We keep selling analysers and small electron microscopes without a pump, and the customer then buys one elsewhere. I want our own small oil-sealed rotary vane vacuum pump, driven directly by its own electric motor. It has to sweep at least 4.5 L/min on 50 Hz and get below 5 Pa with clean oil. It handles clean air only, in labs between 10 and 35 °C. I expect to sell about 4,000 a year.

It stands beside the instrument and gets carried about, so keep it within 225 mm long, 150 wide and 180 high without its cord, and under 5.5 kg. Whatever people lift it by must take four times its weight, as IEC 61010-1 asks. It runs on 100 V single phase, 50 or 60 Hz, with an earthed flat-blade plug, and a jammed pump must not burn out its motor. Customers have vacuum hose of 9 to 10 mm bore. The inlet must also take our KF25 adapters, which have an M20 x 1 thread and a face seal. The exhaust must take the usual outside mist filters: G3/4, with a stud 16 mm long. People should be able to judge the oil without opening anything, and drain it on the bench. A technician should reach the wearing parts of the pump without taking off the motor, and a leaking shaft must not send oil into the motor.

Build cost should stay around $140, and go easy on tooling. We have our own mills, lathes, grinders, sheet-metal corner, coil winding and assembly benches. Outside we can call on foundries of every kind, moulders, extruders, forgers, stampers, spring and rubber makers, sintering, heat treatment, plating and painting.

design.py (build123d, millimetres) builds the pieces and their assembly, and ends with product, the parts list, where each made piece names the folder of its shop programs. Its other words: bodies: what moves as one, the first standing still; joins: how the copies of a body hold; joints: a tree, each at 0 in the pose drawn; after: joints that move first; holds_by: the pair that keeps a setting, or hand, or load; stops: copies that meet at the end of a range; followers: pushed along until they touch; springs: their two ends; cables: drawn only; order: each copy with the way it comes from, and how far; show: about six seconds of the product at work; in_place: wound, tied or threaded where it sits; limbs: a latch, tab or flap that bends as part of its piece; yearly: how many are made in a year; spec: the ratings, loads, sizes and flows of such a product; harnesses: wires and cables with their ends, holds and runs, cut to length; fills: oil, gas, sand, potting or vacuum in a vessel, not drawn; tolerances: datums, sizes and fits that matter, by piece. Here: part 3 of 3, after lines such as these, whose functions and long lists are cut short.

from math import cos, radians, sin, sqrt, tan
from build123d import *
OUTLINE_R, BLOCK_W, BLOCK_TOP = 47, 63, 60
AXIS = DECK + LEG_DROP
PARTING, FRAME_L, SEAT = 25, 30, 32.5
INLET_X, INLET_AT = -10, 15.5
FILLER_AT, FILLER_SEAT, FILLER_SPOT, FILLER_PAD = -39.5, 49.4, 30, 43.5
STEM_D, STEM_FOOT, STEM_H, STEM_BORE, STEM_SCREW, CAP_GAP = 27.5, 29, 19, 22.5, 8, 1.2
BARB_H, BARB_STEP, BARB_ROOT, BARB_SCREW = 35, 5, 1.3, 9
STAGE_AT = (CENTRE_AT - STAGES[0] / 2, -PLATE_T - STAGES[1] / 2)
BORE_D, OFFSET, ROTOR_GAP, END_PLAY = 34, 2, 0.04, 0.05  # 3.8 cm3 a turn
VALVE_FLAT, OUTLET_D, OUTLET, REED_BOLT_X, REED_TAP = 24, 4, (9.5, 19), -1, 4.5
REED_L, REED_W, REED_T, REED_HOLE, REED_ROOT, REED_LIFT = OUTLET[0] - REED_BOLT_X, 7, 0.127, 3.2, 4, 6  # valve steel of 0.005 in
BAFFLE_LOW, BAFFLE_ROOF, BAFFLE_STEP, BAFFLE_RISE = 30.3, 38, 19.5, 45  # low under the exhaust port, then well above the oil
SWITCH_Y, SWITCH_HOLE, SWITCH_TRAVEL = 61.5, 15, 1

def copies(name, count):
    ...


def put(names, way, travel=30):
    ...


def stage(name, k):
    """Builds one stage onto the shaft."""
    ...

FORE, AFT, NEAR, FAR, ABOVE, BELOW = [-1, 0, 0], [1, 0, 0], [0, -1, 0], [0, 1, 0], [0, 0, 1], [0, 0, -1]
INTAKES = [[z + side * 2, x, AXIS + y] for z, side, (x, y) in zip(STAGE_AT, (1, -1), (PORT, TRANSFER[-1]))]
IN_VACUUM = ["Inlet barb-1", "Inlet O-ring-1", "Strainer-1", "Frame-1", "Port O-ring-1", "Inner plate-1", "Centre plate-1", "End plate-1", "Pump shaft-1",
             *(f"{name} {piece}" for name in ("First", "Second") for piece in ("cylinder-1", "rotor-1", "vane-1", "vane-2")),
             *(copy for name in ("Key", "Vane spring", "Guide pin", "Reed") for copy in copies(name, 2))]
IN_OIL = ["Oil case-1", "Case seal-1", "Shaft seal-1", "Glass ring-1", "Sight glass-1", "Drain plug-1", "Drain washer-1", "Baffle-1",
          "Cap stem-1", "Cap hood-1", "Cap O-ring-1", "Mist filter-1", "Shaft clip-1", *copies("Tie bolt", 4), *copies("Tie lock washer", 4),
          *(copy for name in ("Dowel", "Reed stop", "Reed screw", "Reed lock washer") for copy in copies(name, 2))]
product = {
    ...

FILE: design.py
    "order": [
        put("Frame-1", ABOVE), put("Shaft seal-1", FORE), put(copies("Dowel", 2), FORE), put("Port O-ring-1", FORE),
        {"group": "spindle", "steps": [put("Pump shaft-1", AFT), put("Shaft clip-1", NEAR), put("Inner plate-1", FORE, 50)]}, put("@spindle", FORE, 70),
        *stage("Second", 2), put("Centre plate-1", FORE, 40), *stage("First", 1), put("End plate-1", FORE),
        put(copies("Reed", 2), ABOVE, 10), put(copies("Reed stop", 2), ABOVE, 10), put(copies("Reed lock washer", 2), ABOVE, 10),
        put(copies("Reed screw", 2), ABOVE, 10), put("Baffle-1", FORE, 45),
        put(copies("Tie lock washer", 4), FORE), put(copies("Tie bolt", 4), FORE, 60),
        {"group": "case", "steps": [put("Oil case-1", FORE), put("Case seal-1", AFT), put("Glass ring-1", FORE), put("Sight glass-1", FORE),
                                    put("Drain washer-1", FORE), put("Drain plug-1", FORE)]}, put("@case", FORE, 60),
        put(copies("Case lock washer", 4), FORE, 70), put(copies("Case screw", 4), FORE, 70),
        # The cage is cast in its place and not pushed on
        {"group": "rotor", "steps": [put("Rotor core-1", AFT), put("Cage-1", AFT), put("Motor shaft-1", AFT, 100),
                                     put(["Bearing inner ring-1", "Bearing outer ring-1"], FORE), put(["Bearing inner ring-2", "Bearing outer ring-2"], AFT),
                                     put("Coupling hub-2", FORE), put("Set screw-2", FAR, 10)]},
        # The coils are wound on formers and drawn into the slots
        {"group": "motor", "steps": [put("Stator core-1", AFT), {"put": ["Winding-1"], "in_place": "wound"}, put("Thermal protector-1", FORE),
                                     put("Coil collar-1", FORE), put("Coil collar-2", AFT), put("Motor shell-1", FORE, 100), put("Motor flange-1", FORE),
                                     put("@rotor", AFT, 120), put("Wave washer-1", AFT), put("Rear shield-1", AFT),
                                     put(copies("Through lock washer", 4), AFT), put(copies("Through bolt", 4), AFT, 100)]},
        put("Coupling hub-1", AFT), put("Set screw-1", ABOVE, 6), put("Coupling spider-1", AFT),
        put("@motor", AFT), put(copies("Motor lock washer", 4), AFT, 100), put(copies("Motor screw", 4), AFT, 110),
        put("Handle-1", ABOVE), put(copies("Handle washer", 2), AFT, 15), put(copies("Handle lock washer", 2), AFT, 15), put(copies("Handle screw", 2), AFT, 25),
        put("Switch box-1", FAR), put(copies("Box washer", 2), FAR), put(copies("Box lock washer", 2), FAR), put(copies("Box screw", 2), FAR),
        put("Fuse holder-1", FAR), put("Fuse holder screw-1", FAR), put(["Switch-1", "Button-1"], ABOVE), put("Plug-1", ABOVE), put(["Cord bush-1", "Cord bush keeper-1"], AFT),
        put("Earth toothed washer-1", FAR), put("Earth lug-1", FAR), put("Earth lock washer-1", FAR), put("Earth screw-1", FAR),
        put("Capacitor-1", FAR), put("Capacitor screw-1", FAR), put("Fuse-1", FAR), put("Box lid-1", FAR), put(copies("Lid screw", 2), FAR),
        put("Base-1", BELOW), put(copies("Base lock washer", 2), BELOW), put(copies("Base screw", 2), BELOW), put(copies("Foot", 4), BELOW), put(copies("Foot screw", 4), BELOW),
        # The inlet is vented after each stop; a check valve is an accessory that screws into the inlet port
        put("Strainer-1", ABOVE), put("Inlet O-ring-1", ABOVE), put("Inlet barb-1", ABOVE),
        {"group": "cap", "steps": [put("Cap stem-1", ABOVE), put("Mist filter-1", ABOVE), put("Cap hood-1", ABOVE), put("Cap O-ring-1", BELOW)]}, put("@cap", ABOVE),
    ],
    "show": [
        {"move": {"button": SWITCH_TRAVEL}, "seconds": 0.5},
        *[{"move": {"shaft": half_turn + angle, "reed 1": lift, "reed 2": lift}, "seconds": seconds, "steady": True}
          for half_turn in range(0, 900, 180) for angle, lift, seconds in ((45, REED_LIFT, 0.25), (90, 0, 0.25), (180, 0, 0.5))],
        {"move": {"button": 0}, "seconds": 0.5},
    ],
    "spec": {
        "volts": 100, "watts": 60, "rpm": 1400,  # watts drawn at 35 W on the shaft; about 20 W at 1,400 rpm, and the warm pump takes 18
        "mbar": 0.013, "range_c": [7, 40], "size": [None, None, 160], "grams": 4600,
        "mates": [["Frame-1", "M20x1"], ["Oil case-1", "G3/4"], ["Inlet barb-1", "hose 10"]],
        "vacuum": IN_VACUUM,
        "wetted": IN_VACUUM + IN_OIL,
        "meets": ["air", "mineral oil"],
        "flows": [{"of": "air", "in": a, "out": b, "bore": bore} for a, b, bore in (
            ([INLET_AT, INLET_X, AXIS + BLOCK_TOP + BARB_H - 2], INTAKES[0], 5),
            ([STAGE_AT[0], OUTLET[0], AXIS + OUTLET[1] - 4], INTAKES[1], 3.5),
            ([STAGE_AT[1], OUTLET[0], AXIS + BAFFLE_ROOF - 3], [FILLER_AT, 0, AXIS + FILLER_SEAT + STEM_H], 3.5))],
        "loads": [{"on": "Handle-1", "newtons": 185, "way": ABOVE, "at": [FRAME_L + 47, 0, AXIS + BLOCK_TOP + 23]}, {"joint": "shaft", "newton_metres": 0.45}],
        "work": [{"drive": "shaft", "by": "motor", "out": "first vane 1", "travel": 2 * OFFSET, "rated": 220}],  # rated: the motor's torque in N mm, at 1,320 rpm
    },
}
